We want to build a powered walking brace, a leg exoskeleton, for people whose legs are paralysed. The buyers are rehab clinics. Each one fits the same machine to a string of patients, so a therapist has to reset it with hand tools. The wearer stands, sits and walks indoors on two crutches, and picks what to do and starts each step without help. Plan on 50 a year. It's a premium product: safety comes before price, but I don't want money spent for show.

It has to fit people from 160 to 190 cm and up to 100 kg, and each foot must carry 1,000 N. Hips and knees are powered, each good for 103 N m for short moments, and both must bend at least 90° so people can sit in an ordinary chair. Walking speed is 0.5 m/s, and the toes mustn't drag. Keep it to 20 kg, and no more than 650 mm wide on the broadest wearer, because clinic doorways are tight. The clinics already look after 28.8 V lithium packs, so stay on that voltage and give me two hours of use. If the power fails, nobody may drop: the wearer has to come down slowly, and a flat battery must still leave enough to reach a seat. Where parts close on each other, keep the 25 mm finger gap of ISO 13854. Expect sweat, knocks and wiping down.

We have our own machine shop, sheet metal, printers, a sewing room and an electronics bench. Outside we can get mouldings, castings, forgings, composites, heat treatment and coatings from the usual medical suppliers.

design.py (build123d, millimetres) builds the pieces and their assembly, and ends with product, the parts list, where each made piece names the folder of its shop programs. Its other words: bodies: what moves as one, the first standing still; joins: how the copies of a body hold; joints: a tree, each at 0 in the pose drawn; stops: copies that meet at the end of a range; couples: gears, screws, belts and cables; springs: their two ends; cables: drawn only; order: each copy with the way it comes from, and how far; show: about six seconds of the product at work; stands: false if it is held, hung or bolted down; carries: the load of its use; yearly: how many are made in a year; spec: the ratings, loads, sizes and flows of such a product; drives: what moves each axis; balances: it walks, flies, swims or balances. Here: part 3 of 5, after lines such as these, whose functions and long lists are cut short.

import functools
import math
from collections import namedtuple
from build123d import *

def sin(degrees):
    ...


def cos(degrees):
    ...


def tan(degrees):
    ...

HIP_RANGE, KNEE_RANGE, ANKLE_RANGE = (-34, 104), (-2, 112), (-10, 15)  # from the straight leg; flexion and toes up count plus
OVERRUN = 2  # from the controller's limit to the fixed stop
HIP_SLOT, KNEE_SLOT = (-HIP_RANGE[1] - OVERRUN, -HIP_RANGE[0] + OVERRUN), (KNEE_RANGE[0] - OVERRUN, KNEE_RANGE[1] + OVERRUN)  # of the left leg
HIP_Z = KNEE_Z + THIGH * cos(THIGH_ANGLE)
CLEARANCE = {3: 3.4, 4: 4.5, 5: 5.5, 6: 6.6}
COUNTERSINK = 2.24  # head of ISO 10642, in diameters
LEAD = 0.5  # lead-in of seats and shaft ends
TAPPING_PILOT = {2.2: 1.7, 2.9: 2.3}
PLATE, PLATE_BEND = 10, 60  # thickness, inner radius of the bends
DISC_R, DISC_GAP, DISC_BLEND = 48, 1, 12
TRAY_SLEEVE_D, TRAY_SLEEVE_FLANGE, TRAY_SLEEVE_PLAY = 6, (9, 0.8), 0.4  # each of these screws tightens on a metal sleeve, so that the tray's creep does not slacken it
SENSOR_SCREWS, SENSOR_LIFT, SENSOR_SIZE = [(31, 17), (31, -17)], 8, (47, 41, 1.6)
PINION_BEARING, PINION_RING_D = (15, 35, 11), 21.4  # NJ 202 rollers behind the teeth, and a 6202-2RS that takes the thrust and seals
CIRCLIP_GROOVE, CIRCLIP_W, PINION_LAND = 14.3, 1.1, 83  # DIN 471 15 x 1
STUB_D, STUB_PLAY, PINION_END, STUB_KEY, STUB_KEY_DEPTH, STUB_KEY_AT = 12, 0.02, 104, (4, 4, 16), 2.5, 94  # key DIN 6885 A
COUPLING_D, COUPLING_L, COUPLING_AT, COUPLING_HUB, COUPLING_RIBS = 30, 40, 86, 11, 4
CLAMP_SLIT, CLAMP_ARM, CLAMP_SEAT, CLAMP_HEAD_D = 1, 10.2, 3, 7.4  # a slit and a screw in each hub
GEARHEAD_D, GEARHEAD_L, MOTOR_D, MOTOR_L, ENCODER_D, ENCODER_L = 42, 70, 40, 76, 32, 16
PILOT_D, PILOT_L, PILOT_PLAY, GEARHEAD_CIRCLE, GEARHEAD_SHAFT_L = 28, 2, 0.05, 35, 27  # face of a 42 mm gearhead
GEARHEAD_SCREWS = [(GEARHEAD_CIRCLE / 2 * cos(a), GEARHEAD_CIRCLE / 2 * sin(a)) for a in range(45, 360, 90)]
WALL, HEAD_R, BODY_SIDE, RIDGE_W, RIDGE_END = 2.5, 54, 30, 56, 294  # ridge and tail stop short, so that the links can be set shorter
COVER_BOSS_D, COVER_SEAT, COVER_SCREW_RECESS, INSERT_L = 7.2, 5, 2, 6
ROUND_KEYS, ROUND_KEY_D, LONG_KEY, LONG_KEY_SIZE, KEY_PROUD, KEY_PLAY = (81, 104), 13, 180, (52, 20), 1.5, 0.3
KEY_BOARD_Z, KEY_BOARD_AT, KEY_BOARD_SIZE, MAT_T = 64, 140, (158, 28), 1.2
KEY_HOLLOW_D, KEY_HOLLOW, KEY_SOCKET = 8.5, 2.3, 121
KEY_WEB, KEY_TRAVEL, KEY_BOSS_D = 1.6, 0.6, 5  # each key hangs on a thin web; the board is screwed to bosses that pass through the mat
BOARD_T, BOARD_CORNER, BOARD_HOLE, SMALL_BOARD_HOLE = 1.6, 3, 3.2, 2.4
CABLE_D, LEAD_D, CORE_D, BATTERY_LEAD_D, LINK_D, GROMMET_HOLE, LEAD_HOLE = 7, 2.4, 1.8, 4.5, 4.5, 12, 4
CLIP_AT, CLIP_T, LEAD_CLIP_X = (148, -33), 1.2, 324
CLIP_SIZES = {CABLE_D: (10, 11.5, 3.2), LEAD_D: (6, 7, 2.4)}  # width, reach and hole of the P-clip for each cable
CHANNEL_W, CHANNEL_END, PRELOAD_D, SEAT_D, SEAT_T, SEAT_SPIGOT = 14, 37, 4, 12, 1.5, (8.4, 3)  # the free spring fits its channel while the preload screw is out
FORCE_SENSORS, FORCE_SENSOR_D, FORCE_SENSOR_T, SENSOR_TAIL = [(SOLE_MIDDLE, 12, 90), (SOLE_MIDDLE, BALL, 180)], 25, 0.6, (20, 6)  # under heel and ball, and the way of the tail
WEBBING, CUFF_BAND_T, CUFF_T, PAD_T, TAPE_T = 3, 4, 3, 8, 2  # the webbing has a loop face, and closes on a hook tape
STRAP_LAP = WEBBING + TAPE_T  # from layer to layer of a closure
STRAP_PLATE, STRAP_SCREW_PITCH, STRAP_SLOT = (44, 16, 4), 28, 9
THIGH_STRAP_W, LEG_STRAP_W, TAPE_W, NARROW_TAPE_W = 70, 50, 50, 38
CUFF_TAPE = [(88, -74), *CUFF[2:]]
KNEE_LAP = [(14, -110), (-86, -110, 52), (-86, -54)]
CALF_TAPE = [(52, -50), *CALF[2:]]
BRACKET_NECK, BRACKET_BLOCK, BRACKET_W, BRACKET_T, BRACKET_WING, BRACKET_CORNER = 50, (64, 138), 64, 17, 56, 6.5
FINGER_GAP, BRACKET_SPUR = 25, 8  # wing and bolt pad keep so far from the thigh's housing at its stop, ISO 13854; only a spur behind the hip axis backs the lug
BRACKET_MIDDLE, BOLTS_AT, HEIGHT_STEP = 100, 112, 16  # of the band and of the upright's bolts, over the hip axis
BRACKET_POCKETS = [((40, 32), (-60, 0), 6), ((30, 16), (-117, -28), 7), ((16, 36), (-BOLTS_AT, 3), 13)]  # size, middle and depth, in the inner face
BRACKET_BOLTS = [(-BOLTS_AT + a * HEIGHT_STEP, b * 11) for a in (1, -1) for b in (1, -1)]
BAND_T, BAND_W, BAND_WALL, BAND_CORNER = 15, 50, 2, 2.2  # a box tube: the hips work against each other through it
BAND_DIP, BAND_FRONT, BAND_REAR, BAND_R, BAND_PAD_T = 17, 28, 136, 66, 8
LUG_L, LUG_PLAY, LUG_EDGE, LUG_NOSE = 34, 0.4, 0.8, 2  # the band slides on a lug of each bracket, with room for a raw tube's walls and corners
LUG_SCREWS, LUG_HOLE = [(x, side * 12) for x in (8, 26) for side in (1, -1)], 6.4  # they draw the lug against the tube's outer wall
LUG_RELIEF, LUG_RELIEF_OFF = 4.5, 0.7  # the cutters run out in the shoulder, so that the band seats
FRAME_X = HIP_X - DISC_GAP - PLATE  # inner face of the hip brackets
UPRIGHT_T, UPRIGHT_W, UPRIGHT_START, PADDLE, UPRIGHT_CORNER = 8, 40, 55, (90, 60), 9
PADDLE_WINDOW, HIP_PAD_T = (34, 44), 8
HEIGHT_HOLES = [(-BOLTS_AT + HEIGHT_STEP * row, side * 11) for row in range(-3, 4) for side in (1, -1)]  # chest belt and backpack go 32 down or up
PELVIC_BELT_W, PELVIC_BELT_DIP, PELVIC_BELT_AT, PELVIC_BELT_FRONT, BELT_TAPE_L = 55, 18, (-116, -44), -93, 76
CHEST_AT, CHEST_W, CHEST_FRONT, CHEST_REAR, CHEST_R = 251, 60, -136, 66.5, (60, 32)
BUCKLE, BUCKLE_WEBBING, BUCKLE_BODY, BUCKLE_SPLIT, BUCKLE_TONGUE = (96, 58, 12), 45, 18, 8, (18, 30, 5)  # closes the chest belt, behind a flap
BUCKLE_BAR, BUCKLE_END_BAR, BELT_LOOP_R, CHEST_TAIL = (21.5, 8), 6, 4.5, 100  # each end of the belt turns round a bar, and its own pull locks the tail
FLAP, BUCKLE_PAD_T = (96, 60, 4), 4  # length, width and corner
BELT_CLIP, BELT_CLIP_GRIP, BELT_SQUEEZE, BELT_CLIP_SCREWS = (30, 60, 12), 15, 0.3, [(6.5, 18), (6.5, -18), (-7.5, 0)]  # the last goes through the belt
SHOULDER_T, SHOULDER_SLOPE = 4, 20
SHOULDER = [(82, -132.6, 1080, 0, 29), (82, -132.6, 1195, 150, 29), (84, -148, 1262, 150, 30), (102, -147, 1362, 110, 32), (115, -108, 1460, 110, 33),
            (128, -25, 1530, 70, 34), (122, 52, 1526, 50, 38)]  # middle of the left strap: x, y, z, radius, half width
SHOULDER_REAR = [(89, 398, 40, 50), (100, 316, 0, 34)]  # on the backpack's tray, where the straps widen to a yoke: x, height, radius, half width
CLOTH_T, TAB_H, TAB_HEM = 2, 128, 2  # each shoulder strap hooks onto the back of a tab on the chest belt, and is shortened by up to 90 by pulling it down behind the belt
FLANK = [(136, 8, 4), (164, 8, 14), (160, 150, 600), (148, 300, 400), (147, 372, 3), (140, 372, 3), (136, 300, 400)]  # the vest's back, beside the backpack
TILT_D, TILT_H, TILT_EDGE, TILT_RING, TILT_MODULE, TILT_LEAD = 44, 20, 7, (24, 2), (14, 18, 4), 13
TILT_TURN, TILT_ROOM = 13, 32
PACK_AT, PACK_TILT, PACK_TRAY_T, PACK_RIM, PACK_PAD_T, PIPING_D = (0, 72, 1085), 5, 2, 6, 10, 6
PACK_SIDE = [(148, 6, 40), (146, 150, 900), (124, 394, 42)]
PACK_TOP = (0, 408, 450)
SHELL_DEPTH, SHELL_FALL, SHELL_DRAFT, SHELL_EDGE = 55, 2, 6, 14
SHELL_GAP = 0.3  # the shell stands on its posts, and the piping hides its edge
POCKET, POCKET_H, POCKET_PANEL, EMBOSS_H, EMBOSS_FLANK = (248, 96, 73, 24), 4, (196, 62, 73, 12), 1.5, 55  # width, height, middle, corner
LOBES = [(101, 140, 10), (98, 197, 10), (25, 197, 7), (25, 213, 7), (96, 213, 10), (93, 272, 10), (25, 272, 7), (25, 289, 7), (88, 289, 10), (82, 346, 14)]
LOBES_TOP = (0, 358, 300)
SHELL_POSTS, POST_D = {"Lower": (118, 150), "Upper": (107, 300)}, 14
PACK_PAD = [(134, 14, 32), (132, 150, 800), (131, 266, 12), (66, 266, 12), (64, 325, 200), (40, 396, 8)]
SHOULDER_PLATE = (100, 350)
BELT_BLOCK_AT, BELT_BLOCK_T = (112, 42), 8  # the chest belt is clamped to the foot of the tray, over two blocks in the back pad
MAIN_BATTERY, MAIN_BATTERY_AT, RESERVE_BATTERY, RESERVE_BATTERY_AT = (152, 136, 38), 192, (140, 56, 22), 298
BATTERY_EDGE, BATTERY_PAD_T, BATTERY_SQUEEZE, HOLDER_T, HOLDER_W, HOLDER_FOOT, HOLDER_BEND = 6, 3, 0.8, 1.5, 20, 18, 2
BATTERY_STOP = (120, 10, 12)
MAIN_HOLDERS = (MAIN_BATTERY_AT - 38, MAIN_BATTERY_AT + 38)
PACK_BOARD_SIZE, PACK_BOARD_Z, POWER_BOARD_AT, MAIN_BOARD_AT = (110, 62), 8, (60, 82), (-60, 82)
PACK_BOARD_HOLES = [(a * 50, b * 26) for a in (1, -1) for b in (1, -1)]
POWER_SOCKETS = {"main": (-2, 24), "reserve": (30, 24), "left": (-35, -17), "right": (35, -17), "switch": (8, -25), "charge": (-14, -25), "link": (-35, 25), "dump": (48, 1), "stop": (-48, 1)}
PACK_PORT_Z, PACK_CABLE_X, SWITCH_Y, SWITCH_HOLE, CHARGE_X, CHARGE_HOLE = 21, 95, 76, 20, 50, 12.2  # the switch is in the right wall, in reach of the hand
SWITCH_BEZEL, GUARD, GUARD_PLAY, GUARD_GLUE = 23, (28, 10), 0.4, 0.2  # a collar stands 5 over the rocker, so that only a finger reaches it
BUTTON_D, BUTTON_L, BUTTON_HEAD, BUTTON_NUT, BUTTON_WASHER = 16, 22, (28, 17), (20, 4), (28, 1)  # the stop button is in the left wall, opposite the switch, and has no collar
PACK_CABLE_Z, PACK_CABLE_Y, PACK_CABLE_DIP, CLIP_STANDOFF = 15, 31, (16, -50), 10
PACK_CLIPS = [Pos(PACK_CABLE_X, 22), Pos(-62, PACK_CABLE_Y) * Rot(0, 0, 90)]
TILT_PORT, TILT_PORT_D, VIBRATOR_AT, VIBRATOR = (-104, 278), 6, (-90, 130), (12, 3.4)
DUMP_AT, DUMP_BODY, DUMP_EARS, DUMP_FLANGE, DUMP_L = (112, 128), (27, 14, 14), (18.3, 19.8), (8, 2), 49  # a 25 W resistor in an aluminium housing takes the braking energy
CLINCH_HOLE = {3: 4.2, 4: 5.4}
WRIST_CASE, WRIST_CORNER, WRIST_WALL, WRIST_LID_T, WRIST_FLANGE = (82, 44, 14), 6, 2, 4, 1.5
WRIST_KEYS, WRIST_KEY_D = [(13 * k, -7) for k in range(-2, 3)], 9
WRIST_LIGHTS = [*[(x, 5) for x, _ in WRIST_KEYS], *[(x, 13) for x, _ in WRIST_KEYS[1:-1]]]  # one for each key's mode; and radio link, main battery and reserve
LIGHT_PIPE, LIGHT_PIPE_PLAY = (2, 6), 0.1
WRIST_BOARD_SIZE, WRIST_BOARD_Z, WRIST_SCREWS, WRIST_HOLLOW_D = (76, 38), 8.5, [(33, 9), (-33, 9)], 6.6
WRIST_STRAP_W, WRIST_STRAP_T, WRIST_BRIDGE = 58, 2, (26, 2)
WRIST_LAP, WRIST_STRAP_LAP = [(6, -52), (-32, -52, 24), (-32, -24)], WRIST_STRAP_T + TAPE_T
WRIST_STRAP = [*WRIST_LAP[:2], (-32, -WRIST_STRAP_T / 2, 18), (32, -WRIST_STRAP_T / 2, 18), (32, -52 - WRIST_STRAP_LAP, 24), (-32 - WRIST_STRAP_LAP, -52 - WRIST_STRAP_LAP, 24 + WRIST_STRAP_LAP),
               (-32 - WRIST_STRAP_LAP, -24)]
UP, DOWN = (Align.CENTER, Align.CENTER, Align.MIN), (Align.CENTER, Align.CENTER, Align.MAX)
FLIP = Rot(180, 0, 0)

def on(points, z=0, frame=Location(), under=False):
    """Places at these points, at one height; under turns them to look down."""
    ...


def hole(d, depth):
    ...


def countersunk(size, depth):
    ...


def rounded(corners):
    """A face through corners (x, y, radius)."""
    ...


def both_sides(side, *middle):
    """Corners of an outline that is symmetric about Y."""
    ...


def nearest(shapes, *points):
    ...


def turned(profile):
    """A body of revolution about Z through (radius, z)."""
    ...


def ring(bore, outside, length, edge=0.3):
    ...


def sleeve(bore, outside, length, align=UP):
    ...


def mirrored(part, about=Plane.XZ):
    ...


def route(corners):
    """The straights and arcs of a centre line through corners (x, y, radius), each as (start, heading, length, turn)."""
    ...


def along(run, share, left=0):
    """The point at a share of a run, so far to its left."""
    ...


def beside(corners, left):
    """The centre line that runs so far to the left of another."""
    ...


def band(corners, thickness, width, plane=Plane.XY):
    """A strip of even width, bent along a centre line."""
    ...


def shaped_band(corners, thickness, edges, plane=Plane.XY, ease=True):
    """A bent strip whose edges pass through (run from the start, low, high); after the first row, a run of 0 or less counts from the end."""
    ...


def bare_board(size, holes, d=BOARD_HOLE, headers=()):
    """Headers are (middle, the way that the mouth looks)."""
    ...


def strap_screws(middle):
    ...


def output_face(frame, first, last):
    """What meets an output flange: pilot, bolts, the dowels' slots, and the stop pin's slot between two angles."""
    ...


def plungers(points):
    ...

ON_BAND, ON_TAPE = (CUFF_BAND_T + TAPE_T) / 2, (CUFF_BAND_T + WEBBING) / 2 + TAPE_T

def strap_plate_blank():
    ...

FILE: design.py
# ================================================================ pelvic frame
BELT_SCREWS = [(x, PELVIC_BELT_AT[1]) for x, _ in strap_screws(PELVIC_BELT_AT[0])]


BLOCK_FACE = BRACKET_T - PLATE - DISC_GAP
LUG = Pos(-BRACKET_MIDDLE, 0, BLOCK_FACE - BRACKET_T / 2) * Rot(0, 0, 90 - BAND_DIP) * Pos(BAND_FRONT, 0, 0)  # X runs from the bracket's shoulder into the band
LUG_W, LUG_T = BAND_W - 2 * BAND_WALL - 2 * LUG_PLAY, BAND_T - 2 * BAND_WALL - 2 * LUG_PLAY


def shoulder_at(x):
    """The bracket's rear edge, square to the band."""
    return x, BAND_FRONT / cos(BAND_DIP) - (x + BRACKET_MIDDLE) * tan(BAND_DIP)


def finger_line(y):
    """A finger's gap from the front of the thigh's housing, when the hip is on its stop."""
    flexion = HIP_RANGE[1] + OVERRUN
    return -(HEAD_R + FINGER_GAP + y * cos(flexion)) / sin(flexion), y


def bolt_pad():
    low, high, half = -BRACKET_BLOCK[0], -BRACKET_BLOCK[1], BRACKET_W / 2
    return rounded([(*shoulder_at(low), 2), (*shoulder_at(high), 2), (high, -half, BRACKET_CORNER), (*finger_line(-half), BRACKET_CORNER), (*finger_line(BRACKET_SPUR), BRACKET_CORNER),
                    (low, BRACKET_SPUR + BRACKET_CORNER, 2)])


def lug():
    """It begins inside the bracket."""
    with BuildPart() as tenon:
        with BuildSketch() as plan:
            with Locations((-LUG_NOSE, 0)):
                Rectangle(LUG_L + LUG_NOSE, LUG_W, align=(Align.MIN, Align.CENTER))
            chamfer(plan.vertices().group_by(Axis.X)[-1], LUG_NOSE)
        extrude(amount=LUG_T / 2, both=True)
        chamfer(tenon.edges().filter_by(Plane.XY).filter_by_position(Axis.X, 0, LUG_L + 1), LUG_EDGE)
    return tenon.part


LUG_RELIEFS = [(0, side * (LUG_W / 2 + LUG_RELIEF_OFF)) for side in (1, -1)]


@functools.cache
def make_left_hip_bracket():
    low, high, neck = -BRACKET_BLOCK[0], -BRACKET_BLOCK[1], BRACKET_NECK / 2
    with BuildPart() as bracket:
        with BuildSketch(Plane.XY.offset(-DISC_GAP)) as outline:
            Circle(DISC_R)
            add(rounded([(0, neck, 0), (low + 16, neck, 0), (*shoulder_at(low + 6), BRACKET_CORNER), (*shoulder_at(high), 2), (high, -BRACKET_WING, BRACKET_CORNER),
                         (*finger_line(-BRACKET_WING), BRACKET_CORNER), (*finger_line(-neck), BRACKET_CORNER), (0, -neck, 0)]))
            fillet(nearest(outline.vertices(), (-DISC_R + 7, neck), (-DISC_R + 7, -neck)), DISC_BLEND)
        extrude(amount=-PLATE)
        extrude(Pos(0, 0, -DISC_GAP) * bolt_pad(), amount=BRACKET_T - PLATE)
        with Locations(LUG):
            add(lug())
        with Locations(*on(LUG_RELIEFS, 0, LUG)):
            Cylinder(LUG_RELIEF / 2, BRACKET_T, mode=Mode.SUBTRACT)
        for size, middle, depth in BRACKET_POCKETS:
            with BuildSketch(Plane.XY.offset(-DISC_GAP - PLATE)):
                with Locations(middle):
                    RectangleRounded(*size, BRACKET_CORNER)
            extrude(amount=depth, mode=Mode.SUBTRACT)
        output_face(Pos(0, 0, -DISC_GAP), *HIP_SLOT)
        with Locations(*on(BRACKET_BOLTS, BLOCK_FACE)):
            countersunk(6, BRACKET_T)
        with Locations(*on(BELT_SCREWS, -DISC_GAP)):
            hole(4, PLATE)
        with Locations(*on(LUG_SCREWS, LUG_T / 2, LUG)):
            hole(6, LUG_T)
    return bracket.part


def make_right_hip_bracket():
    return mirrored(make_left_hip_bracket())


CLIP_PLACES = [Pos(-CHEST_AT, 0, UPRIGHT_T) * Rot(0, 0, turn) * Pos(CHEST_W / 2 + LEAD, 0, 0) for turn in (0, 180)]
CLIP_SCREWS = [tuple((place * Pos(x, y)).position)[:2] for place in CLIP_PLACES for x, y in BELT_CLIP_SCREWS]


def upright_plan():
    top, foot, half, wide = -CHEST_AT - PADDLE[0] / 2, -CHEST_AT + PADDLE[0] / 2, UPRIGHT_W / 2, PADDLE[1] / 2
    side = [(-UPRIGHT_START, half, UPRIGHT_CORNER), (foot + 2 * (wide - half), half, 30), (foot, wide, 20), (top, wide, UPRIGHT_CORNER)]
    return rounded([*side, *[(x, -y, r) for x, y, r in side[::-1]]])


def upright_blank():
    with BuildPart() as upright:
        with BuildSketch():
            add(upright_plan())
            with Locations((-CHEST_AT, 0)):
                RectangleRounded(*PADDLE_WINDOW, UPRIGHT_CORNER, mode=Mode.SUBTRACT)
        extrude(amount=UPRIGHT_T)
    return upright.part


def make_trunk_upright():
    with BuildPart() as upright:
        add(upright_blank())
        with Locations(*on(HEIGHT_HOLES, UPRIGHT_T)):
            hole(6, UPRIGHT_T)
        with Locations(*on(CLIP_SCREWS, UPRIGHT_T)):
            hole(4, UPRIGHT_T)
    return upright.part


def make_hip_pad():
    with BuildPart() as pad:
        extrude(upright_plan(), amount=HIP_PAD_T)
    return pad.part


def make_belt_clip():
    length, width, height = BELT_CLIP
    with BuildPart() as clip:
        with BuildSketch():
            with Locations((length / 2 - BELT_CLIP_GRIP, 0)):
                RectangleRounded(length, width, UPRIGHT_CORNER)
        extrude(amount=height)
        fillet(clip.edges().group_by(Axis.Z)[-1], WALL)
        Box(length, 2 * width, WEBBING - BELT_SQUEEZE, align=(Align.MAX, Align.CENTER, Align.MIN), mode=Mode.SUBTRACT)
        with Locations(*on(BELT_CLIP_SCREWS, height)):
            countersunk(4, height)
    return clip.part


BAND_X = FRAME_X + BRACKET_T / 2 - LUG_PLAY


def band_line(wider=0):
    x = BAND_X + wider / 2
    return [(x, BAND_FRONT), (x, BAND_REAR, BAND_R), (-x, BAND_REAR, BAND_R), (-x, BAND_FRONT)]


BAND_PAD_LINE = beside([(x, max(y, BAND_FRONT + BAND_PAD_T), *radius) for x, y, *radius in band_line()], (BAND_T + BAND_PAD_T) / 2)


def band_holes(wider=0):
    return [Plane((side * (BAND_X + (wider + BAND_T) / 2), BAND_FRONT + y, z), z_dir=(side, 0, 0)).location for side in (1, -1) for y, z in LUG_SCREWS]


def make_pelvic_band():
    corners = band_line()
    with BuildPart() as tube:
        with BuildLine() as path:
            FilletPolyline(*[corner[:2] for corner in corners], radius=BAND_R)
        with BuildSketch(Plane((*corners[0], 0), x_dir=(1, 0, 0), z_dir=(0, 1, 0))):
            RectangleRounded(BAND_T, BAND_W, BAND_CORNER)
            RectangleRounded(BAND_T - 2 * BAND_WALL, BAND_W - 2 * BAND_WALL, BAND_CORNER - BAND_WALL, mode=Mode.SUBTRACT)
        sweep(path=path.line)
        with Locations(*band_holes()):
            hole(LUG_HOLE, BAND_WALL + LUG_PLAY)
    return tube.part


def make_band_pad():
    return band(BAND_PAD_LINE, BAND_PAD_T, BAND_W)


def pelvic_belt_line(front, end):
    x = FRAME_X - WEBBING / 2
    return [(x, 10), (x, -42, 44), (70, front, 150), (end, front)]


BELT_TONGUE_LINE = pelvic_belt_line(PELVIC_BELT_FRONT + STRAP_LAP, -BELT_TAPE_L / 2)
BELT_TAIL = beside([tuple(along(route(BELT_TONGUE_LINE)[2], 0.5))[:2], *BELT_TONGUE_LINE[2:]], STRAP_LAP)[1::-1]  # lies on the tongue, to let out for a wider wearer
PELVIC_BELT_LINE = [*pelvic_belt_line(PELVIC_BELT_FRONT, 0)[:-1], *[(-x, *rest) for x, *rest in BELT_TAIL]]


def pelvic_belt(line, hand):
    """The holes for the strap plate's screws stand upright when the belt dips."""
    with BuildPart() as belt:
        add(band(line, WEBBING, PELVIC_BELT_W))
        with BuildSketch(Plane.YZ.offset(FRAME_X)):
            with PolarLocations(STRAP_SCREW_PITCH / 2, 2, start_angle=90 - hand * PELVIC_BELT_DIP):
                Circle(CLEARANCE[4] / 2)
        extrude(amount=-WEBBING, mode=Mode.SUBTRACT)
    return belt.part


def make_pelvic_belt():
    return pelvic_belt(PELVIC_BELT_LINE, 1)


def make_belt_tongue():
    return pelvic_belt(BELT_TONGUE_LINE, -1)


def chest_side():
    """From the tail round the buckle's bar to the wearer's back."""
    (bar, width), tail, loop = BUCKLE_BAR, CHEST_FRONT + WEBBING + BELT_SQUEEZE, CHEST_FRONT + BUCKLE[2]
    turn, leave = bar - WEBBING / 2, bar + width + WEBBING / 2
    return [(CHEST_TAIL, tail), (leave + loop - tail, tail, BELT_LOOP_R), (leave, loop, BELT_LOOP_R), (turn, loop, BELT_LOOP_R), (turn, CHEST_FRONT, BELT_LOOP_R),
            (CHEST_X, CHEST_FRONT, CHEST_R[0]), (CHEST_X, CHEST_REAR, CHEST_R[1])]


CHEST_X, CHEST_Z = FRAME_X + WEBBING / 2, HIP_Z + CHEST_AT
CHEST_LINE = [*chest_side(), *[(-x, *rest) for x, *rest in chest_side()[::-1]]]
PACK = Plane(PACK_AT, x_dir=(-1, 0, 0), z_dir=(0, cos(PACK_TILT), -sin(PACK_TILT)))
BELT_BLOCK_SCREWS = [(side * x, BELT_BLOCK_AT[1]) for side in (-1, 1) for x, _ in strap_screws(BELT_BLOCK_AT[0])]


def make_chest_belt():
    """Its ends are narrowed for the buckle."""
    height, wide, narrow = CHEST_W / 2 + LEAD + BELT_CLIP_SCREWS[-1][0], CHEST_W / 2, BUCKLE_WEBBING / 2
    start = sum(run[2] for run in route(CHEST_LINE)[:8]) + WEBBING
    edges = [(0, -narrow, narrow), (start, -narrow, narrow), (start + 2 * (wide - narrow), -wide, wide)]
    with BuildPart() as belt:
        add(shaped_band(CHEST_LINE, WEBBING, [*edges, *[(-s, low, high) for s, low, high in edges[::-1]]], ease=False))
        with BuildSketch(Plane.YZ):
            with Locations((0, height), (0, -height)):
                Circle(CLEARANCE[4] / 2)
        extrude(amount=CHEST_X + WEBBING, both=True, mode=Mode.SUBTRACT)
        with BuildSketch(Plane.XZ.offset(-CHEST_REAR)):
            with Locations(*[(x, PACK.from_local_coords((x, y, -BELT_BLOCK_T - WEBBING / 2)).Z - CHEST_Z) for x, y in BELT_BLOCK_SCREWS]):
                Circle(CLEARANCE[4] / 2)
        extrude(amount=WEBBING, both=True, mode=Mode.SUBTRACT)
    return belt.part


def flap(thickness):
    with BuildPart() as cloth:
        with BuildSketch():
            RectangleRounded(*FLAP)
        extrude(amount=thickness)
    return cloth.part


def make_buckle_flap():
    return flap(CLOTH_T)


def make_buckle_pad():
    return flap(BUCKLE_PAD_T)


def make_belt_block():
    with BuildPart() as spacer:
        extrude(strap_plate_blank().faces().sort_by(Axis.Z)[0], amount=BELT_BLOCK_T, dir=(0, 0, 1))
    return spacer.part


# The shoulder strap is bent about lines that slope with the shoulder and lie parallel to the backpack's tray.
SHOULDER_PLANE = Plane(PACK_AT, x_dir=PACK.z_dir, z_dir=-PACK.x_dir * cos(SHOULDER_SLOPE) - PACK.y_dir * sin(SHOULDER_SLOPE))

SHOULDER_ROWS = [(SHOULDER_PLANE.to_local_coords(Vector(*row[:3])), *row[3:]) for row in SHOULDER]
SHOULDER_ROWS += [(SHOULDER_PLANE.to_local_coords(PACK.from_local_coords((-x, y, -SHOULDER_T / 2))), r, half) for x, y, r, half in SHOULDER_REAR]
SHOULDER_LINE = [(p.X, p.Y, r) for p, r, _ in SHOULDER_ROWS]


def shoulder_edges():
    runs, rows, s = route(SHOULDER_LINE), [], 0
    for k, (point, _, half) in enumerate(SHOULDER_ROWS):
        s += (runs[2 * k - 2][2] + (runs[2 * k - 3][2] / 2 if k > 1 else 0) + (runs[2 * k - 1][2] / 2 if 2 * k < len(runs) else 0)) if k else 0
        rows.append((s, point.Z - half / cos(SHOULDER_SLOPE), point.Z + half / cos(SHOULDER_SLOPE)))
    return rows


def tilt_place():
    """On the outer face of the left strap, over the chest: X across the strap, Y up along it."""
    run = route(SHOULDER_LINE)[6]
    across = (SHOULDER_ROWS[3][0].Z + SHOULDER_ROWS[4][0].Z) / 2
    middle, face = (SHOULDER_PLANE.from_local_coords(along(run, 0.5, left) + Vector(0, 0, across)) for left in (0, SHOULDER_T / 2))
    return Plane(face, x_dir=SHOULDER_PLANE.z_dir, z_dir=face - middle).location * Rot(0, 0, TILT_TURN)


TILT = tilt_place()


@functools.cache
def shoulder_strap():
    with BuildPart() as strap:
        add(shaped_band(SHOULDER_LINE, SHOULDER_T, shoulder_edges(), SHOULDER_PLANE, ease=False))
        split(bisect_by=Plane.XY.offset(CHEST_Z + CHEST_W / 2 + TAB_HEM), keep=Keep.TOP)
        with Locations(*on([(-x, SHOULDER_PLATE[1]) for x, _ in strap_screws(SHOULDER_PLATE[0])], 1, PACK.location)):
            hole(CLEARANCE[4], 2 * SHOULDER_T)
    return strap.part


def make_left_shoulder_strap():
    with BuildPart() as strap:
        add(shoulder_strap())
        with Locations(*on([*strap_screws(0), (0, TILT_LEAD)], 1, TILT)):
            hole(CLEARANCE[4], 2 * SHOULDER_T)
    return strap.part


def make_right_shoulder_strap():
    return mirrored(shoulder_strap(), Plane.YZ)


TAB_LINE, TAB_TAPE_LINE = (beside([*SHOULDER_LINE[:2], tuple(along(route(SHOULDER_LINE)[2], 1))[:2]], SHOULDER_T / 2 + left) for left in (TAPE_T + CLOTH_T / 2, TAPE_T / 2))


def tab_layer(line, thickness, bottom, top, hem=0):
    """A layer on the front end of the left strap, between two heights."""
    start, bend = ((s, low + hem, high - hem) for s, low, high in shoulder_edges()[:2])
    root, across = (SHOULDER_PLANE.from_local_coords(along(route(line)[-1], 0, left) + Vector(0, 0, sum(bend[1:]) / 2)) for left in (0, 1))
    normal = across - root
    rise = Vector(0, 0, 1) - normal * normal.Z
    with BuildPart() as layer:
        add(shaped_band(line, thickness, [start, bend, (0, *bend[1:])], SHOULDER_PLANE, ease=False))
        split(bisect_by=Plane.XY.offset(bottom), keep=Keep.TOP)
        split(bisect_by=Plane(root + rise * (top - root.Z) / rise.Z, z_dir=rise), keep=Keep.BOTTOM)
    return layer.part


@functools.cache
def make_left_shoulder_tab():
    return tab_layer(TAB_LINE, CLOTH_T, CHEST_Z - CHEST_W / 2, CHEST_Z - CHEST_W / 2 + TAB_H)


def shoulder_tape():
    hem = (SHOULDER[0][4] - TAPE_W / 2) / cos(SHOULDER_SLOPE)
    return tab_layer(TAB_TAPE_LINE, TAPE_T, CHEST_Z + CHEST_W / 2 + TAB_HEM, CHEST_Z - CHEST_W / 2 + TAB_H - TAB_HEM, hem)


def make_right_shoulder_tab():
    return mirrored(make_left_shoulder_tab(), Plane.YZ)


def make_vest_flank():
    with BuildPart() as flank:
        extrude(rounded(FLANK), amount=CLOTH_T)
    return flank.part


def make_tilt_case():
    roof = TILT_H - 2 * WALL
    with BuildPart() as case:
        Cylinder(TILT_D / 2, TILT_H, align=UP)
        fillet(case.edges().sort_by(Axis.Z)[-1], TILT_EDGE)
        with BuildSketch(Plane.XY.offset(TILT_H)):
            Circle(TILT_RING[0] / 2)
            Circle(TILT_RING[0] / 2 - TILT_RING[1], mode=Mode.SUBTRACT)
        extrude(amount=-1, mode=Mode.SUBTRACT)
        with BuildSketch():
            RectangleRounded(TILT_MODULE[0] + 1, TILT_ROOM, BOARD_CORNER)
        extrude(amount=roof, mode=Mode.SUBTRACT)
        with Locations(*on(strap_screws(0), under=True)):
            hole(5, INSERT_L + 4)
    return case.part


# ================================================================ backpack
def pack_plan(more=0):
    with BuildSketch() as plan:
        add(rounded(both_sides(PACK_SIDE, PACK_TOP)))
        if more:
            offset(amount=more)
    return plan.sketch


SHELL_TOP = Pos(0, 0, SHELL_DEPTH) * Rot(-SHELL_FALL, 0, 0)
POCKET_PLAN = [(POCKET[0] / 2, POCKET[2] - POCKET[1] / 2, POCKET[3]), (POCKET[0] / 2, POCKET[2] + POCKET[1] / 2, WALL * 3)]
PANEL_PLAN = [(POCKET_PANEL[0] / 2, POCKET_PANEL[2] + side * POCKET_PANEL[1] / 2, POCKET_PANEL[3]) for side in (-1, 1)]


@functools.cache
def shell_body(inset):
    """The closed shape of the backpack's shell, so far under its outer face."""
    shift = inset * tan((90 - EMBOSS_FLANK) / 2)
    with BuildPart() as body:
        extrude(pack_plan(-inset / cos(SHELL_DRAFT)), amount=SHELL_DEPTH + 2, taper=SHELL_DRAFT)
        split(bisect_by=Plane(SHELL_TOP * Pos(0, 0, -inset)), keep=Keep.BOTTOM)
        fillet(body.faces().sort_by(Axis.Z)[-1].edges(), SHELL_EDGE - inset)
        for corners, z, height in ((both_sides(LOBES, LOBES_TOP), 0, EMBOSS_H), (both_sides(POCKET_PLAN), 0, POCKET_H), (both_sides(PANEL_PLAN), POCKET_H, EMBOSS_H)):
            with BuildSketch(Plane(SHELL_TOP * Pos(0, 0, z - inset))):
                add(rounded(corners))
                if inset:
                    offset(amount=-shift)
            extrude(amount=height, taper=EMBOSS_FLANK)
    return body.part


def pack_port(x):
    """A place on the shell's bottom wall, looking out."""
    z = PACK_CABLE_Z if abs(x) == PACK_CABLE_X else PACK_PORT_Z
    return Plane((x, PACK_SIDE[0][1] + z * tan(SHELL_DRAFT), z), x_dir=(1, 0, 0), z_dir=(0, -cos(SHELL_DRAFT), sin(SHELL_DRAFT))).location


def switch_port(side=1):
    """On the shell's right wall, or at -1 on its left one, looking out."""
    (x0, y0, _), (x1, y1, _) = PACK_SIDE[:2]
    lean = math.degrees(math.atan2(x0 - x1, y1 - y0))
    wall = Pos(side * (x0 - (SWITCH_Y - y0) * tan(lean)), SWITCH_Y, 0) * Rot(0, 0, 90 - side * (90 - lean))
    return wall * Pos(-PACK_PORT_Z * tan(SHELL_DRAFT), 0, PACK_PORT_Z) * Rot(0, 90 - SHELL_DRAFT, 0) * Rot(0, 0, 90)


SWITCH_PORT, BUTTON_PORT = switch_port(), switch_port(-1)
PACK_PORTS = [(pack_port(PACK_CABLE_X), GROMMET_HOLE), (pack_port(-PACK_CABLE_X), GROMMET_HOLE), (SWITCH_PORT, SWITCH_HOLE), (pack_port(CHARGE_X), CHARGE_HOLE),
              (BUTTON_PORT, BUTTON_D + 0.2)]


def make_backpack_shell():
    with BuildPart() as shell:
        add(shell_body(0))
        add(shell_body(WALL), mode=Mode.SUBTRACT)
        split(bisect_by=Plane.XY.offset(SHELL_GAP), keep=Keep.TOP)
        for place, d in PACK_PORTS:
            with Locations(place):
                hole(d, 2 * WALL)
    return shell.part


def make_switch_guard():
    with BuildPart() as collar:
        add(sleeve(SWITCH_BEZEL + GUARD_PLAY, *GUARD))
        fillet(collar.edges().group_by(Axis.Z)[-1], 1)
    return collar.part


def holder_screws(size, y):
    return [(side * (size[0] / 2 + HOLDER_FOOT - 5), y) for side in (1, -1)]


DUMP_HOLES = [(side * DUMP_EARS[0] / 2, -side * DUMP_EARS[1] / 2) for side in (1, -1)]
DUMP_SCREWS = [(DUMP_AT[0] + x, DUMP_AT[1] + y) for x, y in DUMP_HOLES]
HOLDER_SCREWS = [p for y in MAIN_HOLDERS for p in holder_screws(MAIN_BATTERY, y)] + holder_screws(RESERVE_BATTERY, RESERVE_BATTERY_AT)
STANDOFFS = [(at[0] + x, at[1] + y) for at in (POWER_BOARD_AT, MAIN_BOARD_AT) for x, y in PACK_BOARD_HOLES]
CLIP_STANDOFFS = [tuple((place * Pos(CLIP_SIZES[CABLE_D][1], 0)).position)[:2] for place in PACK_CLIPS]
POST_PLACES = [(side * x, y) for x, y in SHELL_POSTS.values() for side in (1, -1)]
SHOULDER_SCREWS = [(side * x, SHOULDER_PLATE[1]) for side in (-1, 1) for x, _ in strap_screws(SHOULDER_PLATE[0])]
PACK_WINDOWS = [((124, 116), (0, MAIN_BATTERY_AT)), ((124, 38), (0, RESERVE_BATTERY_AT)), ((80, 54), (0, 362)), ((88, 44), POWER_BOARD_AT), ((88, 44), MAIN_BOARD_AT), ((140, 26), (20, 31)),
                *[(size, (side * x, y)) for size, x, y in (((30, 88), 114, 210), ((36, 54), 95, 193), ((40, 22), 86, 377)) for side in (1, -1)]]  # save weight


def make_backpack_tray():
    with BuildPart() as plate:
        with BuildSketch():
            add(pack_plan(PACK_RIM))
            for size, at in PACK_WINDOWS:
                with Locations(at):
                    RectangleRounded(*size, PACK_RIM, mode=Mode.SUBTRACT)
            for places, d in ((STANDOFFS + CLIP_STANDOFFS + HOLDER_SCREWS + DUMP_SCREWS, CLINCH_HOLE[3]), (SHOULDER_SCREWS + BELT_BLOCK_SCREWS, CLINCH_HOLE[4]), (POST_PLACES, CLEARANCE[4]),
                              ([TILT_PORT], TILT_PORT_D)):
                with Locations(*places):
                    Circle(d / 2, mode=Mode.SUBTRACT)
        extrude(amount=PACK_TRAY_T)
    return plate.part


def make_back_pad():
    with BuildPart() as pad:
        with BuildSketch():
            add(rounded(both_sides(PACK_PAD)))
            with Locations(*POST_PLACES[:2]):
                Circle(PACK_PAD_T / 2, mode=Mode.SUBTRACT)
            with Locations(*[(side * (BELT_BLOCK_AT[0] + STRAP_PLATE[2]), BELT_BLOCK_AT[1]) for side in (1, -1)]):
                RectangleRounded(STRAP_PLATE[0] + 3 * STRAP_PLATE[2], STRAP_PLATE[1] + STRAP_PLATE[2], STRAP_PLATE[2], mode=Mode.SUBTRACT)
        extrude(amount=PACK_PAD_T)
    return pad.part


def shell_post(y):
    """Glued under the shell's slanting top; stands on the tray."""
    with BuildPart() as post:
        Cylinder(POST_D / 2, SHELL_DEPTH, align=UP)
        split(bisect_by=Plane(Pos(0, -y, 0) * SHELL_TOP * Pos(0, 0, -WALL)), keep=Keep.BOTTOM)
        with Locations(FLIP):
            hole(5, INSERT_L + 4)
    return post.part


def make_lower_post():
    return shell_post(SHELL_POSTS["Lower"][1])


def make_upper_post():
    return shell_post(SHELL_POSTS["Upper"][1])


BATTERY_Z = BATTERY_PAD_T - BATTERY_SQUEEZE


def holder_line(size):
    x, z, low, r = size[0] / 2 + HOLDER_T / 2 + 0.3, BATTERY_Z + size[2] + HOLDER_T / 2, HOLDER_T / 2, HOLDER_BEND + HOLDER_T / 2
    return [(-size[0] / 2 - HOLDER_FOOT, low), (-x, low, r), (-x, z, r), (x, z, r), (x, low, r), (size[0] / 2 + HOLDER_FOOT, low)]


def battery_holder(size):
    with BuildPart() as holder:
        add(band(holder_line(size), HOLDER_T, HOLDER_W, Plane.XZ))
        with Locations(*on(holder_screws(size, 0), HOLDER_T)):
            hole(CLEARANCE[3], HOLDER_T)
    return holder.part


def make_main_holder():
    return battery_holder(MAIN_BATTERY)


def make_reserve_holder():
    return battery_holder(RESERVE_BATTERY)


BATTERY_STOPS = [at + side * (size[1] + BATTERY_STOP[1]) / 2 for at, size, side in ((MAIN_BATTERY_AT, MAIN_BATTERY, -1), (MAIN_BATTERY_AT, MAIN_BATTERY, 1), (RESERVE_BATTERY_AT, RESERVE_BATTERY, 1))]


def make_battery_stop():
    with BuildPart() as stop:
        Box(*BATTERY_STOP, align=UP)
    return stop.part


def make_battery_pad():
    low, high = BATTERY_STOPS[0] - BATTERY_STOP[1] / 2, BATTERY_STOPS[-1] + BATTERY_STOP[1] / 2
    with BuildPart() as pad:
        with BuildSketch():
            with Locations((0, (low + high) / 2)):
                RectangleRounded(RESERVE_BATTERY[0], high - low, BATTERY_EDGE)
        extrude(amount=BATTERY_PAD_T)
    return pad.part


def make_power_board():
    return bare_board(PACK_BOARD_SIZE, PACK_BOARD_HOLES, headers=[(POWER_SOCKETS[leg], -90) for leg in ("left", "right")])


def make_main_board():
    return bare_board(PACK_BOARD_SIZE, PACK_BOARD_HOLES)


# ================================================================ wrist unit
WRIST_MAT_Z = WRIST_BOARD_Z + BOARD_T
WRIST_SLOT = WRIST_STRAP_T + 0.4


def make_wrist_case():
    length, width, height = WRIST_CASE
    with BuildPart() as case:
        with BuildSketch():
            RectangleRounded(length, width, WRIST_CORNER)
        extrude(amount=height)
        with BuildSketch():
            RectangleRounded(length + 2 * WRIST_FLANGE, width + 2 * WRIST_FLANGE, WRIST_CORNER + WRIST_FLANGE)
        extrude(amount=2 * WRIST_WALL)
        Box(WRIST_STRAP_W + 2 * WRIST_WALL, WRIST_BRIDGE[0], WRIST_SLOT + WRIST_BRIDGE[1], align=DOWN)
        Box(WRIST_STRAP_W + LEAD, width, WRIST_SLOT, align=DOWN, mode=Mode.SUBTRACT)
        with BuildSketch(Plane.XY.offset(WRIST_WALL - LEAD)):
            RectangleRounded(length - 2 * WRIST_WALL, width - 2 * WRIST_WALL, BOARD_CORNER)
        extrude(amount=height, mode=Mode.SUBTRACT)
        with Locations(*on(WRIST_SCREWS, WRIST_BOARD_Z)):
            Cylinder(COVER_BOSS_D / 2, WRIST_BOARD_Z - 1, align=DOWN)
            hole(2.6, WRIST_BOARD_Z)
        with Locations(*on(WRIST_SCREWS, under=True)):
            hole(4.6, WRIST_WALL + 1)
    return case.part


def make_wrist_lid():
    length, width, height = WRIST_CASE
    with BuildPart() as lid:
        with BuildSketch(Plane.XY.offset(height)):
            RectangleRounded(length, width, WRIST_CORNER)
        extrude(amount=WRIST_LID_T)
        fillet(lid.edges().group_by(Axis.Z)[-1], WRIST_WALL)
        with BuildSketch(Plane.XY.offset(height)):
            RectangleRounded(length - 2 * WRIST_WALL - LEAD, width - 2 * WRIST_WALL - LEAD, BOARD_CORNER)
        extrude(amount=WRIST_MAT_Z + MAT_T - height)
        with Locations(*on(WRIST_SCREWS, WRIST_MAT_Z + MAT_T)):
            Cylinder(COVER_BOSS_D / 2 - 1, MAT_T, align=DOWN)
        with Locations(*on(WRIST_KEYS, height + WRIST_LID_T)):
            hole(WRIST_KEY_D + 2 * KEY_PLAY, height)
        with Locations(*on(WRIST_LIGHTS, height + WRIST_LID_T)):
            hole(LIGHT_PIPE[0] + LIGHT_PIPE_PLAY, height)
        with Locations(*on(WRIST_SCREWS, WRIST_MAT_Z, under=True)):
            hole(TAPPING_PILOT[2.2], height + WRIST_LID_T - WRIST_MAT_Z - 1)
    return lid.part


def make_wrist_keys():
    with BuildPart() as mat:
        with BuildSketch():
            with Locations(WRIST_KEYS[2]):
                RectangleRounded(WRIST_KEYS[-1][0] - WRIST_KEYS[0][0] + 2 * WRIST_KEY_D, 2 * WRIST_KEY_D, BOARD_CORNER)
        extrude(amount=MAT_T)
        with Locations(*WRIST_KEYS):
            Cylinder(WRIST_KEY_D / 2, WRIST_CASE[2] + WRIST_LID_T + KEY_PROUD - WRIST_MAT_Z, align=UP)
        fillet(mat.edges().group_by(Axis.Z)[-1], 1)
        with Locations(*on(WRIST_KEYS, under=True)):
            hole(WRIST_KEY_D + 2 * KEY_WEB, KEY_TRAVEL)
            hole(WRIST_HOLLOW_D, KEY_HOLLOW)
        plungers(WRIST_KEYS)
    return mat.part


def make_wrist_board():
    return bare_board(WRIST_BOARD_SIZE, WRIST_SCREWS, SMALL_BOARD_HOLE)


def make_wrist_strap():
    return band(WRIST_STRAP, WRIST_STRAP_T, WRIST_STRAP_W)


# ================================================================ bought parts
HEADS = {"ISO4762": {3: (5.5, 3), 4: (7, 4)}, "ISO7380": {3: (5.7, 1.65), 4: (7.6, 2.2), 5: (9.5, 2.75), 6: (10.5, 3.3)}, "TAPPING": {2.2: (4.2, 1.8), 2.9: (5.5, 2.4)}}
SCREWS = {  # screws in metal threads, and the ring nuts, are set with threadlocker; preload and stop screws have a locking patch
    "Lid screw": ("ISO7380", 3, 10), "Retainer screw": ("ISO4762", 3, 10), "Sensor screw": ("ISO7380", 3, 16), "Gearhead screw": ("ISO10642", 4, 12), "Bar screw": ("ISO10642", 5, 20),
    "Tray screw": ("ISO7380", 4, 10), "Board screw": ("TAPPING", 2.2, 6.5), "Clip screw": ("TAPPING", 2.9, 9.5), "Cover screw": ("ISO7380", 3, 8), "Key board screw": ("TAPPING", 2.2, 6.5),
    "Flange screw": ("ISO10642", 6, 16), "Lock screw": ("ISO7380", 6, 14), "Ankle screw": ("ISO10642", 5, 20), "Preload screw": ("ISO4026", PRELOAD_D, 10), "Sole screw": ("ISO10642", 3, 8),
    "Cuff screw": ("ISO10642", 4, 20), "Strap screw": ("ISO10642", 4, 16), "Belt clip screw": ("ISO10642", 4, 20), "Frame bolt": ("ISO10642", 6, 25), "Post screw": ("ISO7380", 4, 8),
    "Holder screw": ("ISO7380", 3, 5), "Pack board screw": ("ISO7380", 3, 8), "Wrist screw": ("TAPPING", 2.2, 13), "Harness screw": ("ISO10642", 4, 12),
    "Lead clip screw": ("TAPPING", 2.2, 6.5), "Pack clip screw": ("ISO7380", 3, 8), "Stop screw": ("ISO4026", 8, 40), "Band screw": ("ISO7380", 6, 14),
    "Coupling screw": ("ISO4762", 4, 12), "Resistor screw": ("ISO4762", 3, 6),
}


def screw(name):
    standard, d, length = SCREWS[name]
    r, tip = d / 2, 0.12 * d
    shank = [(0, -length), (0.3, -length), (r, 0.8 * d - length)] if standard == "TAPPING" else [(0, -length), (r - tip, -length), (r, tip - length)]
    head, high = HEADS.get(standard, {}).get(d, (d, 0))
    with BuildPart() as part:
        if standard == "ISO10642":
            add(turned([*shank, (r, (1 - COUNTERSINK) * r), (COUNTERSINK * r, 0), (0, 0)]))
        elif standard == "ISO4026":
            add(turned([*shank, (r, 0), (0, 0)]))
        else:
            add(turned([*shank, (r, 0), (head / 2, 0), (head / 2, high), (0, high)]))
            fillet(part.edges().sort_by(Axis.Z)[-1], high * (0.1 if standard == "ISO4762" else 0.8 if standard == "ISO7380" else 0.45))
        with BuildSketch(Plane.XY.offset(high)):
            RegularPolygon(d * (0.25 if standard in ("ISO4026", "TAPPING") else 0.32), 6, major_radius=False)
        extrude(amount=-0.4 * d, mode=Mode.SUBTRACT)
    return part.part


def pin(d, length):
    return turned([(0, 0), (d / 2 - LEAD, 0), (d / 2, LEAD), (d / 2, length - LEAD), (d / 2 - LEAD, length), (0, length)])


def parallel_key(size):
    with BuildPart() as key:
        with BuildSketch():
            SlotOverall(size[2], size[0])
        extrude(amount=size[1])
    return key.part


def block(size, edge):
    with BuildPart() as part:
        Box(*size, align=UP)
        fillet(part.edges().filter_by(Axis.Y), edge)
    return part.part


def outer_ring(size, rings):
    outside, width, a, b = size[1] / 2, size[2], rings[0] / 2 + 0.2, rings[1] / 2  # the seals lie between the rings, a little sunk
    return turned([(a, 0.3), (b, 0.3), (b, 0), (outside - 0.3, 0), (outside, 0.3), (outside, width - 0.3), (outside - 0.3, width), (b, width), (b, width - 0.3), (a, width - 0.3)])


def inner_ring(size, rings):
    return ring(size[0], rings[0], size[2])


def make_pinion_bearing_outer():
    return ring(PINION_RING_D + 0.4, *PINION_BEARING[1:])


def make_pinion_bearing_inner():
    return ring(PINION_BEARING[0], PINION_RING_D, PINION_BEARING[2])


def make_circlip():
    inner = CIRCLIP_GROOVE / 2
    with BuildPart() as clip:
        with BuildSketch():
            with Locations((0, 0.4)):
                Circle(inner + 1.8)
            with Locations((0, -inner)):
                Rectangle(10, 7)
            Circle(inner + 3.5, mode=Mode.INTERSECT)
            Circle(inner, mode=Mode.SUBTRACT)
            Rectangle(3.3, 2 * inner, align=(Align.CENTER, Align.MAX), mode=Mode.SUBTRACT)
            with Locations((3.3, -inner - 1.1), (-3.3, -inner - 1.1)):
                Circle(0.85, mode=Mode.SUBTRACT)
        extrude(amount=1)
    return clip.part


KEY_TOP = STUB_D / 2 - STUB_KEY_DEPTH + STUB_KEY[1]


CLAMP_SCREWS = [Plane((-CLAMP_ARM, CLAMP_SEAT, z), z_dir=(0, 1, 0)).location for z in (COUPLING_HUB / 2, COUPLING_L - COUPLING_HUB / 2)]


def make_coupling():
    pitch = (COUPLING_L - 2 * COUPLING_HUB) / COUPLING_RIBS
    with BuildPart() as coupling:
        add(ring(STUB_D, COUPLING_D, COUPLING_L, LEAD))
        with Locations(*[(0, 0, COUPLING_HUB + (k + 0.5) * pitch) for k in range(COUPLING_RIBS)]):
            Torus(COUPLING_D / 2, 0.35 * pitch, mode=Mode.SUBTRACT)
        Box(KEY_TOP + 0.3, STUB_KEY[0], COUPLING_L, align=(Align.MIN, Align.CENTER, Align.MIN), mode=Mode.SUBTRACT)
        with Locations((0, 0, 0), (0, 0, COUPLING_L - COUPLING_HUB)):
            Box(COUPLING_D, CLAMP_SLIT, COUPLING_HUB, align=(Align.MAX, Align.CENTER, Align.MIN), mode=Mode.SUBTRACT)
        with Locations(*CLAMP_SCREWS):
            Cylinder(CLAMP_HEAD_D / 2, COUPLING_D, align=UP, mode=Mode.SUBTRACT)
            hole(CLEARANCE[4], CLAMP_SEAT)
            hole(4, COUPLING_D)
    return coupling.part


def make_gearmotor():
    """The face is z = 0; gearhead, motor and encoder follow along +Z."""
    motor, encoder, end = GEARHEAD_L, GEARHEAD_L + MOTOR_L, GEARHEAD_L + MOTOR_L + ENCODER_L
    g, m, e, bore = GEARHEAD_D / 2, MOTOR_D / 2, ENCODER_D / 2, STUB_D / 2 + 0.1
    with BuildPart() as unit:
        add(turned([(0, PLATE), (bore, PLATE), (bore, -PILOT_L), (PILOT_D / 2 - 0.3, -PILOT_L), (PILOT_D / 2, 0.3 - PILOT_L), (PILOT_D / 2, 0), (g - LEAD, 0), (g, LEAD), (g, motor - 4), (g - 1, motor - 4),
                    (g - 1, motor - 3), (g, motor - 3), (g, motor), (m, motor), (m, encoder - 1), (m - 1, encoder), (e, encoder), (e, end - 1), (e - 1, end), (0, end)]))
        with Locations(*on(GEARHEAD_SCREWS, under=True)):
            hole(4, 8)
        with Locations((0, MOTOR_D / 2 - 1.5, encoder), (0, 1.5 - MOTOR_D / 2, encoder)):
            Box(2.8, 0.8, 6, align=UP)  # motor tags
    return unit.part


def make_gearmotor_shaft():
    with BuildPart() as shaft:
        with Locations((0, 0, -GEARHEAD_SHAFT_L)):
            add(pin(STUB_D, GEARHEAD_SHAFT_L + PLATE - 0.1))
        with BuildSketch(Plane((0, 0, STUB_KEY[2] / 2 + 1 - GEARHEAD_SHAFT_L), x_dir=(0, 0, 1), z_dir=(1, 0, 0))):
            SlotOverall(STUB_KEY[2], STUB_KEY[0])
        extrude(amount=KEY_TOP)
    return shaft.part


def make_angle_sensor():
    length, width, thick = SENSOR_SIZE
    end = SENSOR_SCREWS[0][0] + 4
    with BuildPart() as sensor:
        extrude(rounded([(end, width / 2, 3), (end - 10, width / 2, 3), (end - length, 9, 5), (end - length, -9, 5), (end - 10, -width / 2, 3), (end, -width / 2, 3)]), amount=thick)
        Box(5, 5, 1.2, align=DOWN)  # the chip, over the magnet
        with Locations((end - 5, 0, thick)):
            Box(7, 8, 4.5, align=UP)  # its socket
        with Locations(*on(SENSOR_SCREWS, thick)):
            hole(BOARD_HOLE, thick)
    return sensor.part


def grommet(hole_d, bore, panel, lip=2, barb=0.7):
    a, b, c = bore / 2, hole_d / 2, hole_d / 2 + lip
    return turned([(a, lip), (c - 0.8, lip), (c, lip - 0.8), (c, 0), (b, 0), (b, -panel), (b + barb, -panel), (b - LEAD, -panel - lip), (a, -panel - lip)])


def p_clip(d):
    (width, reach, eye), r = CLIP_SIZES[d], d / 2
    end = reach + width / 2
    with BuildPart() as clip:
        with BuildSketch(Plane.XZ):
            with Locations((0, r + CLIP_T)):
                Circle(r + CLIP_T)
            Rectangle(end, 2 * CLIP_T, align=(Align.MIN, Align.MIN))
            with Locations((0, r + CLIP_T)):
                Circle(r, mode=Mode.SUBTRACT)
        extrude(amount=width / 2, both=True)
        with Locations((reach, 0, 2 * CLIP_T)):
            hole(eye, 2 * CLIP_T)
    return clip.part


def make_force_sensor():
    with BuildPart() as sensor:
        with BuildSketch():
            Circle(FORCE_SENSOR_D / 2)
            Rectangle(*SENSOR_TAIL, align=(Align.MIN, Align.CENTER))
        extrude(amount=FORCE_SENSOR_T)
    return sensor.part


TAPES = {"Belt tape": ([(-BELT_TAPE_L / 2, 0), (BELT_TAPE_L / 2, 0)], TAPE_W), "Cuff tape": (beside(CUFF_TAPE, ON_BAND), TAPE_W), "Calf tape": (beside(CALF_TAPE, ON_BAND), NARROW_TAPE_W),
         "Knee tape": (beside(KNEE_LAP, STRAP_LAP / 2), TAPE_W), "Wrist tape": (beside(WRIST_LAP, WRIST_STRAP_LAP / 2), TAPE_W)}


def hook_tape(name):
    corners, width = TAPES[name]
    return band(corners, TAPE_T, width)


def clinch_nut(size):
    (outside, height), bore, shank = {3: (6.3, 1.5), 4: (7.9, 2)}[size], size / 2, CLINCH_HOLE[size] / 2
    return turned([(bore, -0.9), (shank, -0.9), (shank, 0), (outside / 2, 0), (outside / 2, height), (bore, height)])


def make_tray_sleeve():
    """Its flange lies flush in the tray's floor."""
    bore, body, rim, shoulder = CLEARANCE[4] / 2, TRAY_SLEEVE_D / 2, TRAY_SLEEVE_FLANGE[0] / 2, WALL - TRAY_SLEEVE_FLANGE[1]
    return turned([(bore, 0), (body, 0), (body, shoulder), (rim, shoulder), (rim, WALL), (bore, WALL)])


def make_piping():
    with BuildPart() as cord:
        path = (Pos(0, 0, PIPING_D / 2) * pack_plan(PIPING_D / 2 - 0.3)).wire()
        with BuildSketch(Plane(path @ 0, z_dir=path % 0)):
            Circle(PIPING_D / 2)
        sweep(path=path)
    return cord.part


def make_main_switch():
    with BuildPart() as switch:
        add(turned([(0, 2), (SWITCH_BEZEL / 2 - LEAD, 2), (SWITCH_BEZEL / 2, 0), (SWITCH_HOLE / 2 - 0.1, 0), (SWITCH_HOLE / 2 - 0.1, -WALL), (SWITCH_HOLE / 2 + 0.4, -WALL - 0.3),
                    (SWITCH_HOLE / 2 - 0.3, -8), (SWITCH_HOLE / 2 - 0.3, -14), (0, -14)]))
        with Locations(Pos(0, 0, 1.5) * Rot(10, 0, 0)):
            Cylinder(8.3, 4)
        with Locations((3.5, 0, -14), (-3.5, 0, -14)):
            Box(0.8, 4.8, 8, align=DOWN)
    return switch.part


def make_stop_button():
    """A mushroom head on a threaded body; the top of its washer is z = 0."""
    r, head, high = BUTTON_D / 2, BUTTON_HEAD[0] / 2, BUTTON_HEAD[1]
    return turned([(0, -BUTTON_L), (r, -BUTTON_L), (r, 0), (r + 3, 0), (r + 3, 3), (r, 3), (r, high - 8), (head - 2, high - 8), (head, high - 6), (head, high - 3), (head - 3, high), (0, high)])


def make_dump_resistor():
    (length, width, height), (ear, thick) = DUMP_BODY, DUMP_FLANGE
    with BuildPart() as resistor:
        Box(*DUMP_BODY, align=UP)
        fillet(resistor.edges().filter_by(Axis.X).group_by(Axis.Z)[-1], width / 3)
        with BuildSketch():
            with Locations(*[(x, y / 2) for x, y in DUMP_HOLES]):
                RectangleRounded(ear, DUMP_EARS[1] / 2 + ear, 2)
            with Locations(*DUMP_HOLES):
                Circle(BOARD_HOLE / 2, mode=Mode.SUBTRACT)
        extrude(amount=thick)
        with Locations((0, 0, height / 2)):
            Cylinder(1, DUMP_L, rotation=(0, 90, 0))  # its tags
    return resistor.part


def buckle():
    """X along the belt, Z from its inner face toward the wearer; each end has a bar for the webbing to turn round, and a bar that locks the tail."""
    (length, width, thick), (bar, bar_w), slot = BUCKLE, BUCKLE_BAR, BUCKLE_WEBBING + 1
    with BuildPart() as frame:
        with BuildSketch():
            RectangleRounded(length, width, BUCKLE_END_BAR)
            with Locations(*[(side * (length / 2 + BUCKLE_BODY) / 2 - side * BUCKLE_END_BAR / 2, 0) for side in (1, -1)]):
                Rectangle(length / 2 - BUCKLE_BODY - BUCKLE_END_BAR, slot, mode=Mode.SUBTRACT)
        extrude(amount=thick)
        with Locations((length / 2, 0, 0), (-length / 2, 0, 0)):
            Box(3 * BUCKLE_END_BAR, slot, WEBBING + BELT_SQUEEZE, align=UP, mode=Mode.SUBTRACT)
        with BuildSketch(Plane.XZ):
            with Locations(*[(side * (bar + bar_w / 2), (thick - WEBBING) / 2) for side in (1, -1)]):
                RectangleRounded(bar_w, thick - WEBBING, BELT_LOOP_R - WEBBING / 2)
        extrude(amount=slot / 2, both=True)
    return frame.part


def buckle_tongue(play=0):
    with Locations((BUCKLE_SPLIT, 0, BUCKLE[2] / 2)):
        Box(BUCKLE_TONGUE[0] + play, BUCKLE_TONGUE[1] + play, BUCKLE_TONGUE[2] + play, align=(Align.MAX, Align.CENTER, Align.CENTER), mode=Mode.SUBTRACT if play else Mode.ADD)


def make_buckle_socket():
    with BuildPart() as socket:
        add(buckle())
        split(bisect_by=Plane.YZ.offset(BUCKLE_SPLIT), keep=Keep.BOTTOM)
        buckle_tongue(KEY_PLAY)
        with Locations(*[(-BUCKLE_SPLIT / 2, side * BUCKLE[1] / 2, BUCKLE[2] / 2) for side in (1, -1)]):
            Box(BUCKLE_TONGUE[0], CHEST_W - BUCKLE[1], BUCKLE_TONGUE[2])  # two catches, which must be pressed together
    return socket.part


def make_buckle_tongue():
    with BuildPart() as tongue:
        add(buckle())
        split(bisect_by=Plane.YZ.offset(BUCKLE_SPLIT), keep=Keep.TOP)
        buckle_tongue()
    return tongue.part

def make_charge_socket():
    with BuildPart() as socket:
        add(turned([(0, -8), (3.15, -8), (3.15, 2), (6.9, 2), (6.9, 0), (6, 0), (6, -14), (0, -14)]))
        with Locations((0, 0, -8)):
            Cylinder(1.2, 9, align=UP)
        with Locations((0, 0, -14), (4, 0, -14)):
            Box(0.4, 2.2, 4.5, align=DOWN)
    return socket.part


def make_socket_nut():
    with BuildPart() as nut:
        with BuildSketch():
            RegularPolygon(7, 6, major_radius=False)
            Circle(6, mode=Mode.SUBTRACT)
        extrude(amount=-4.3)
    return nut.part


# ================================================================ where the copies lie
Frame = namedtuple("Frame", "station body place side hand")
SIDES = {"left": 1, "right": -1}


def leg_frame(side, x, y, z, angle):
    return Plane((side * x, y, z), x_dir=(0, sin(angle), -cos(angle)), z_dir=(side, 0, 0)).location
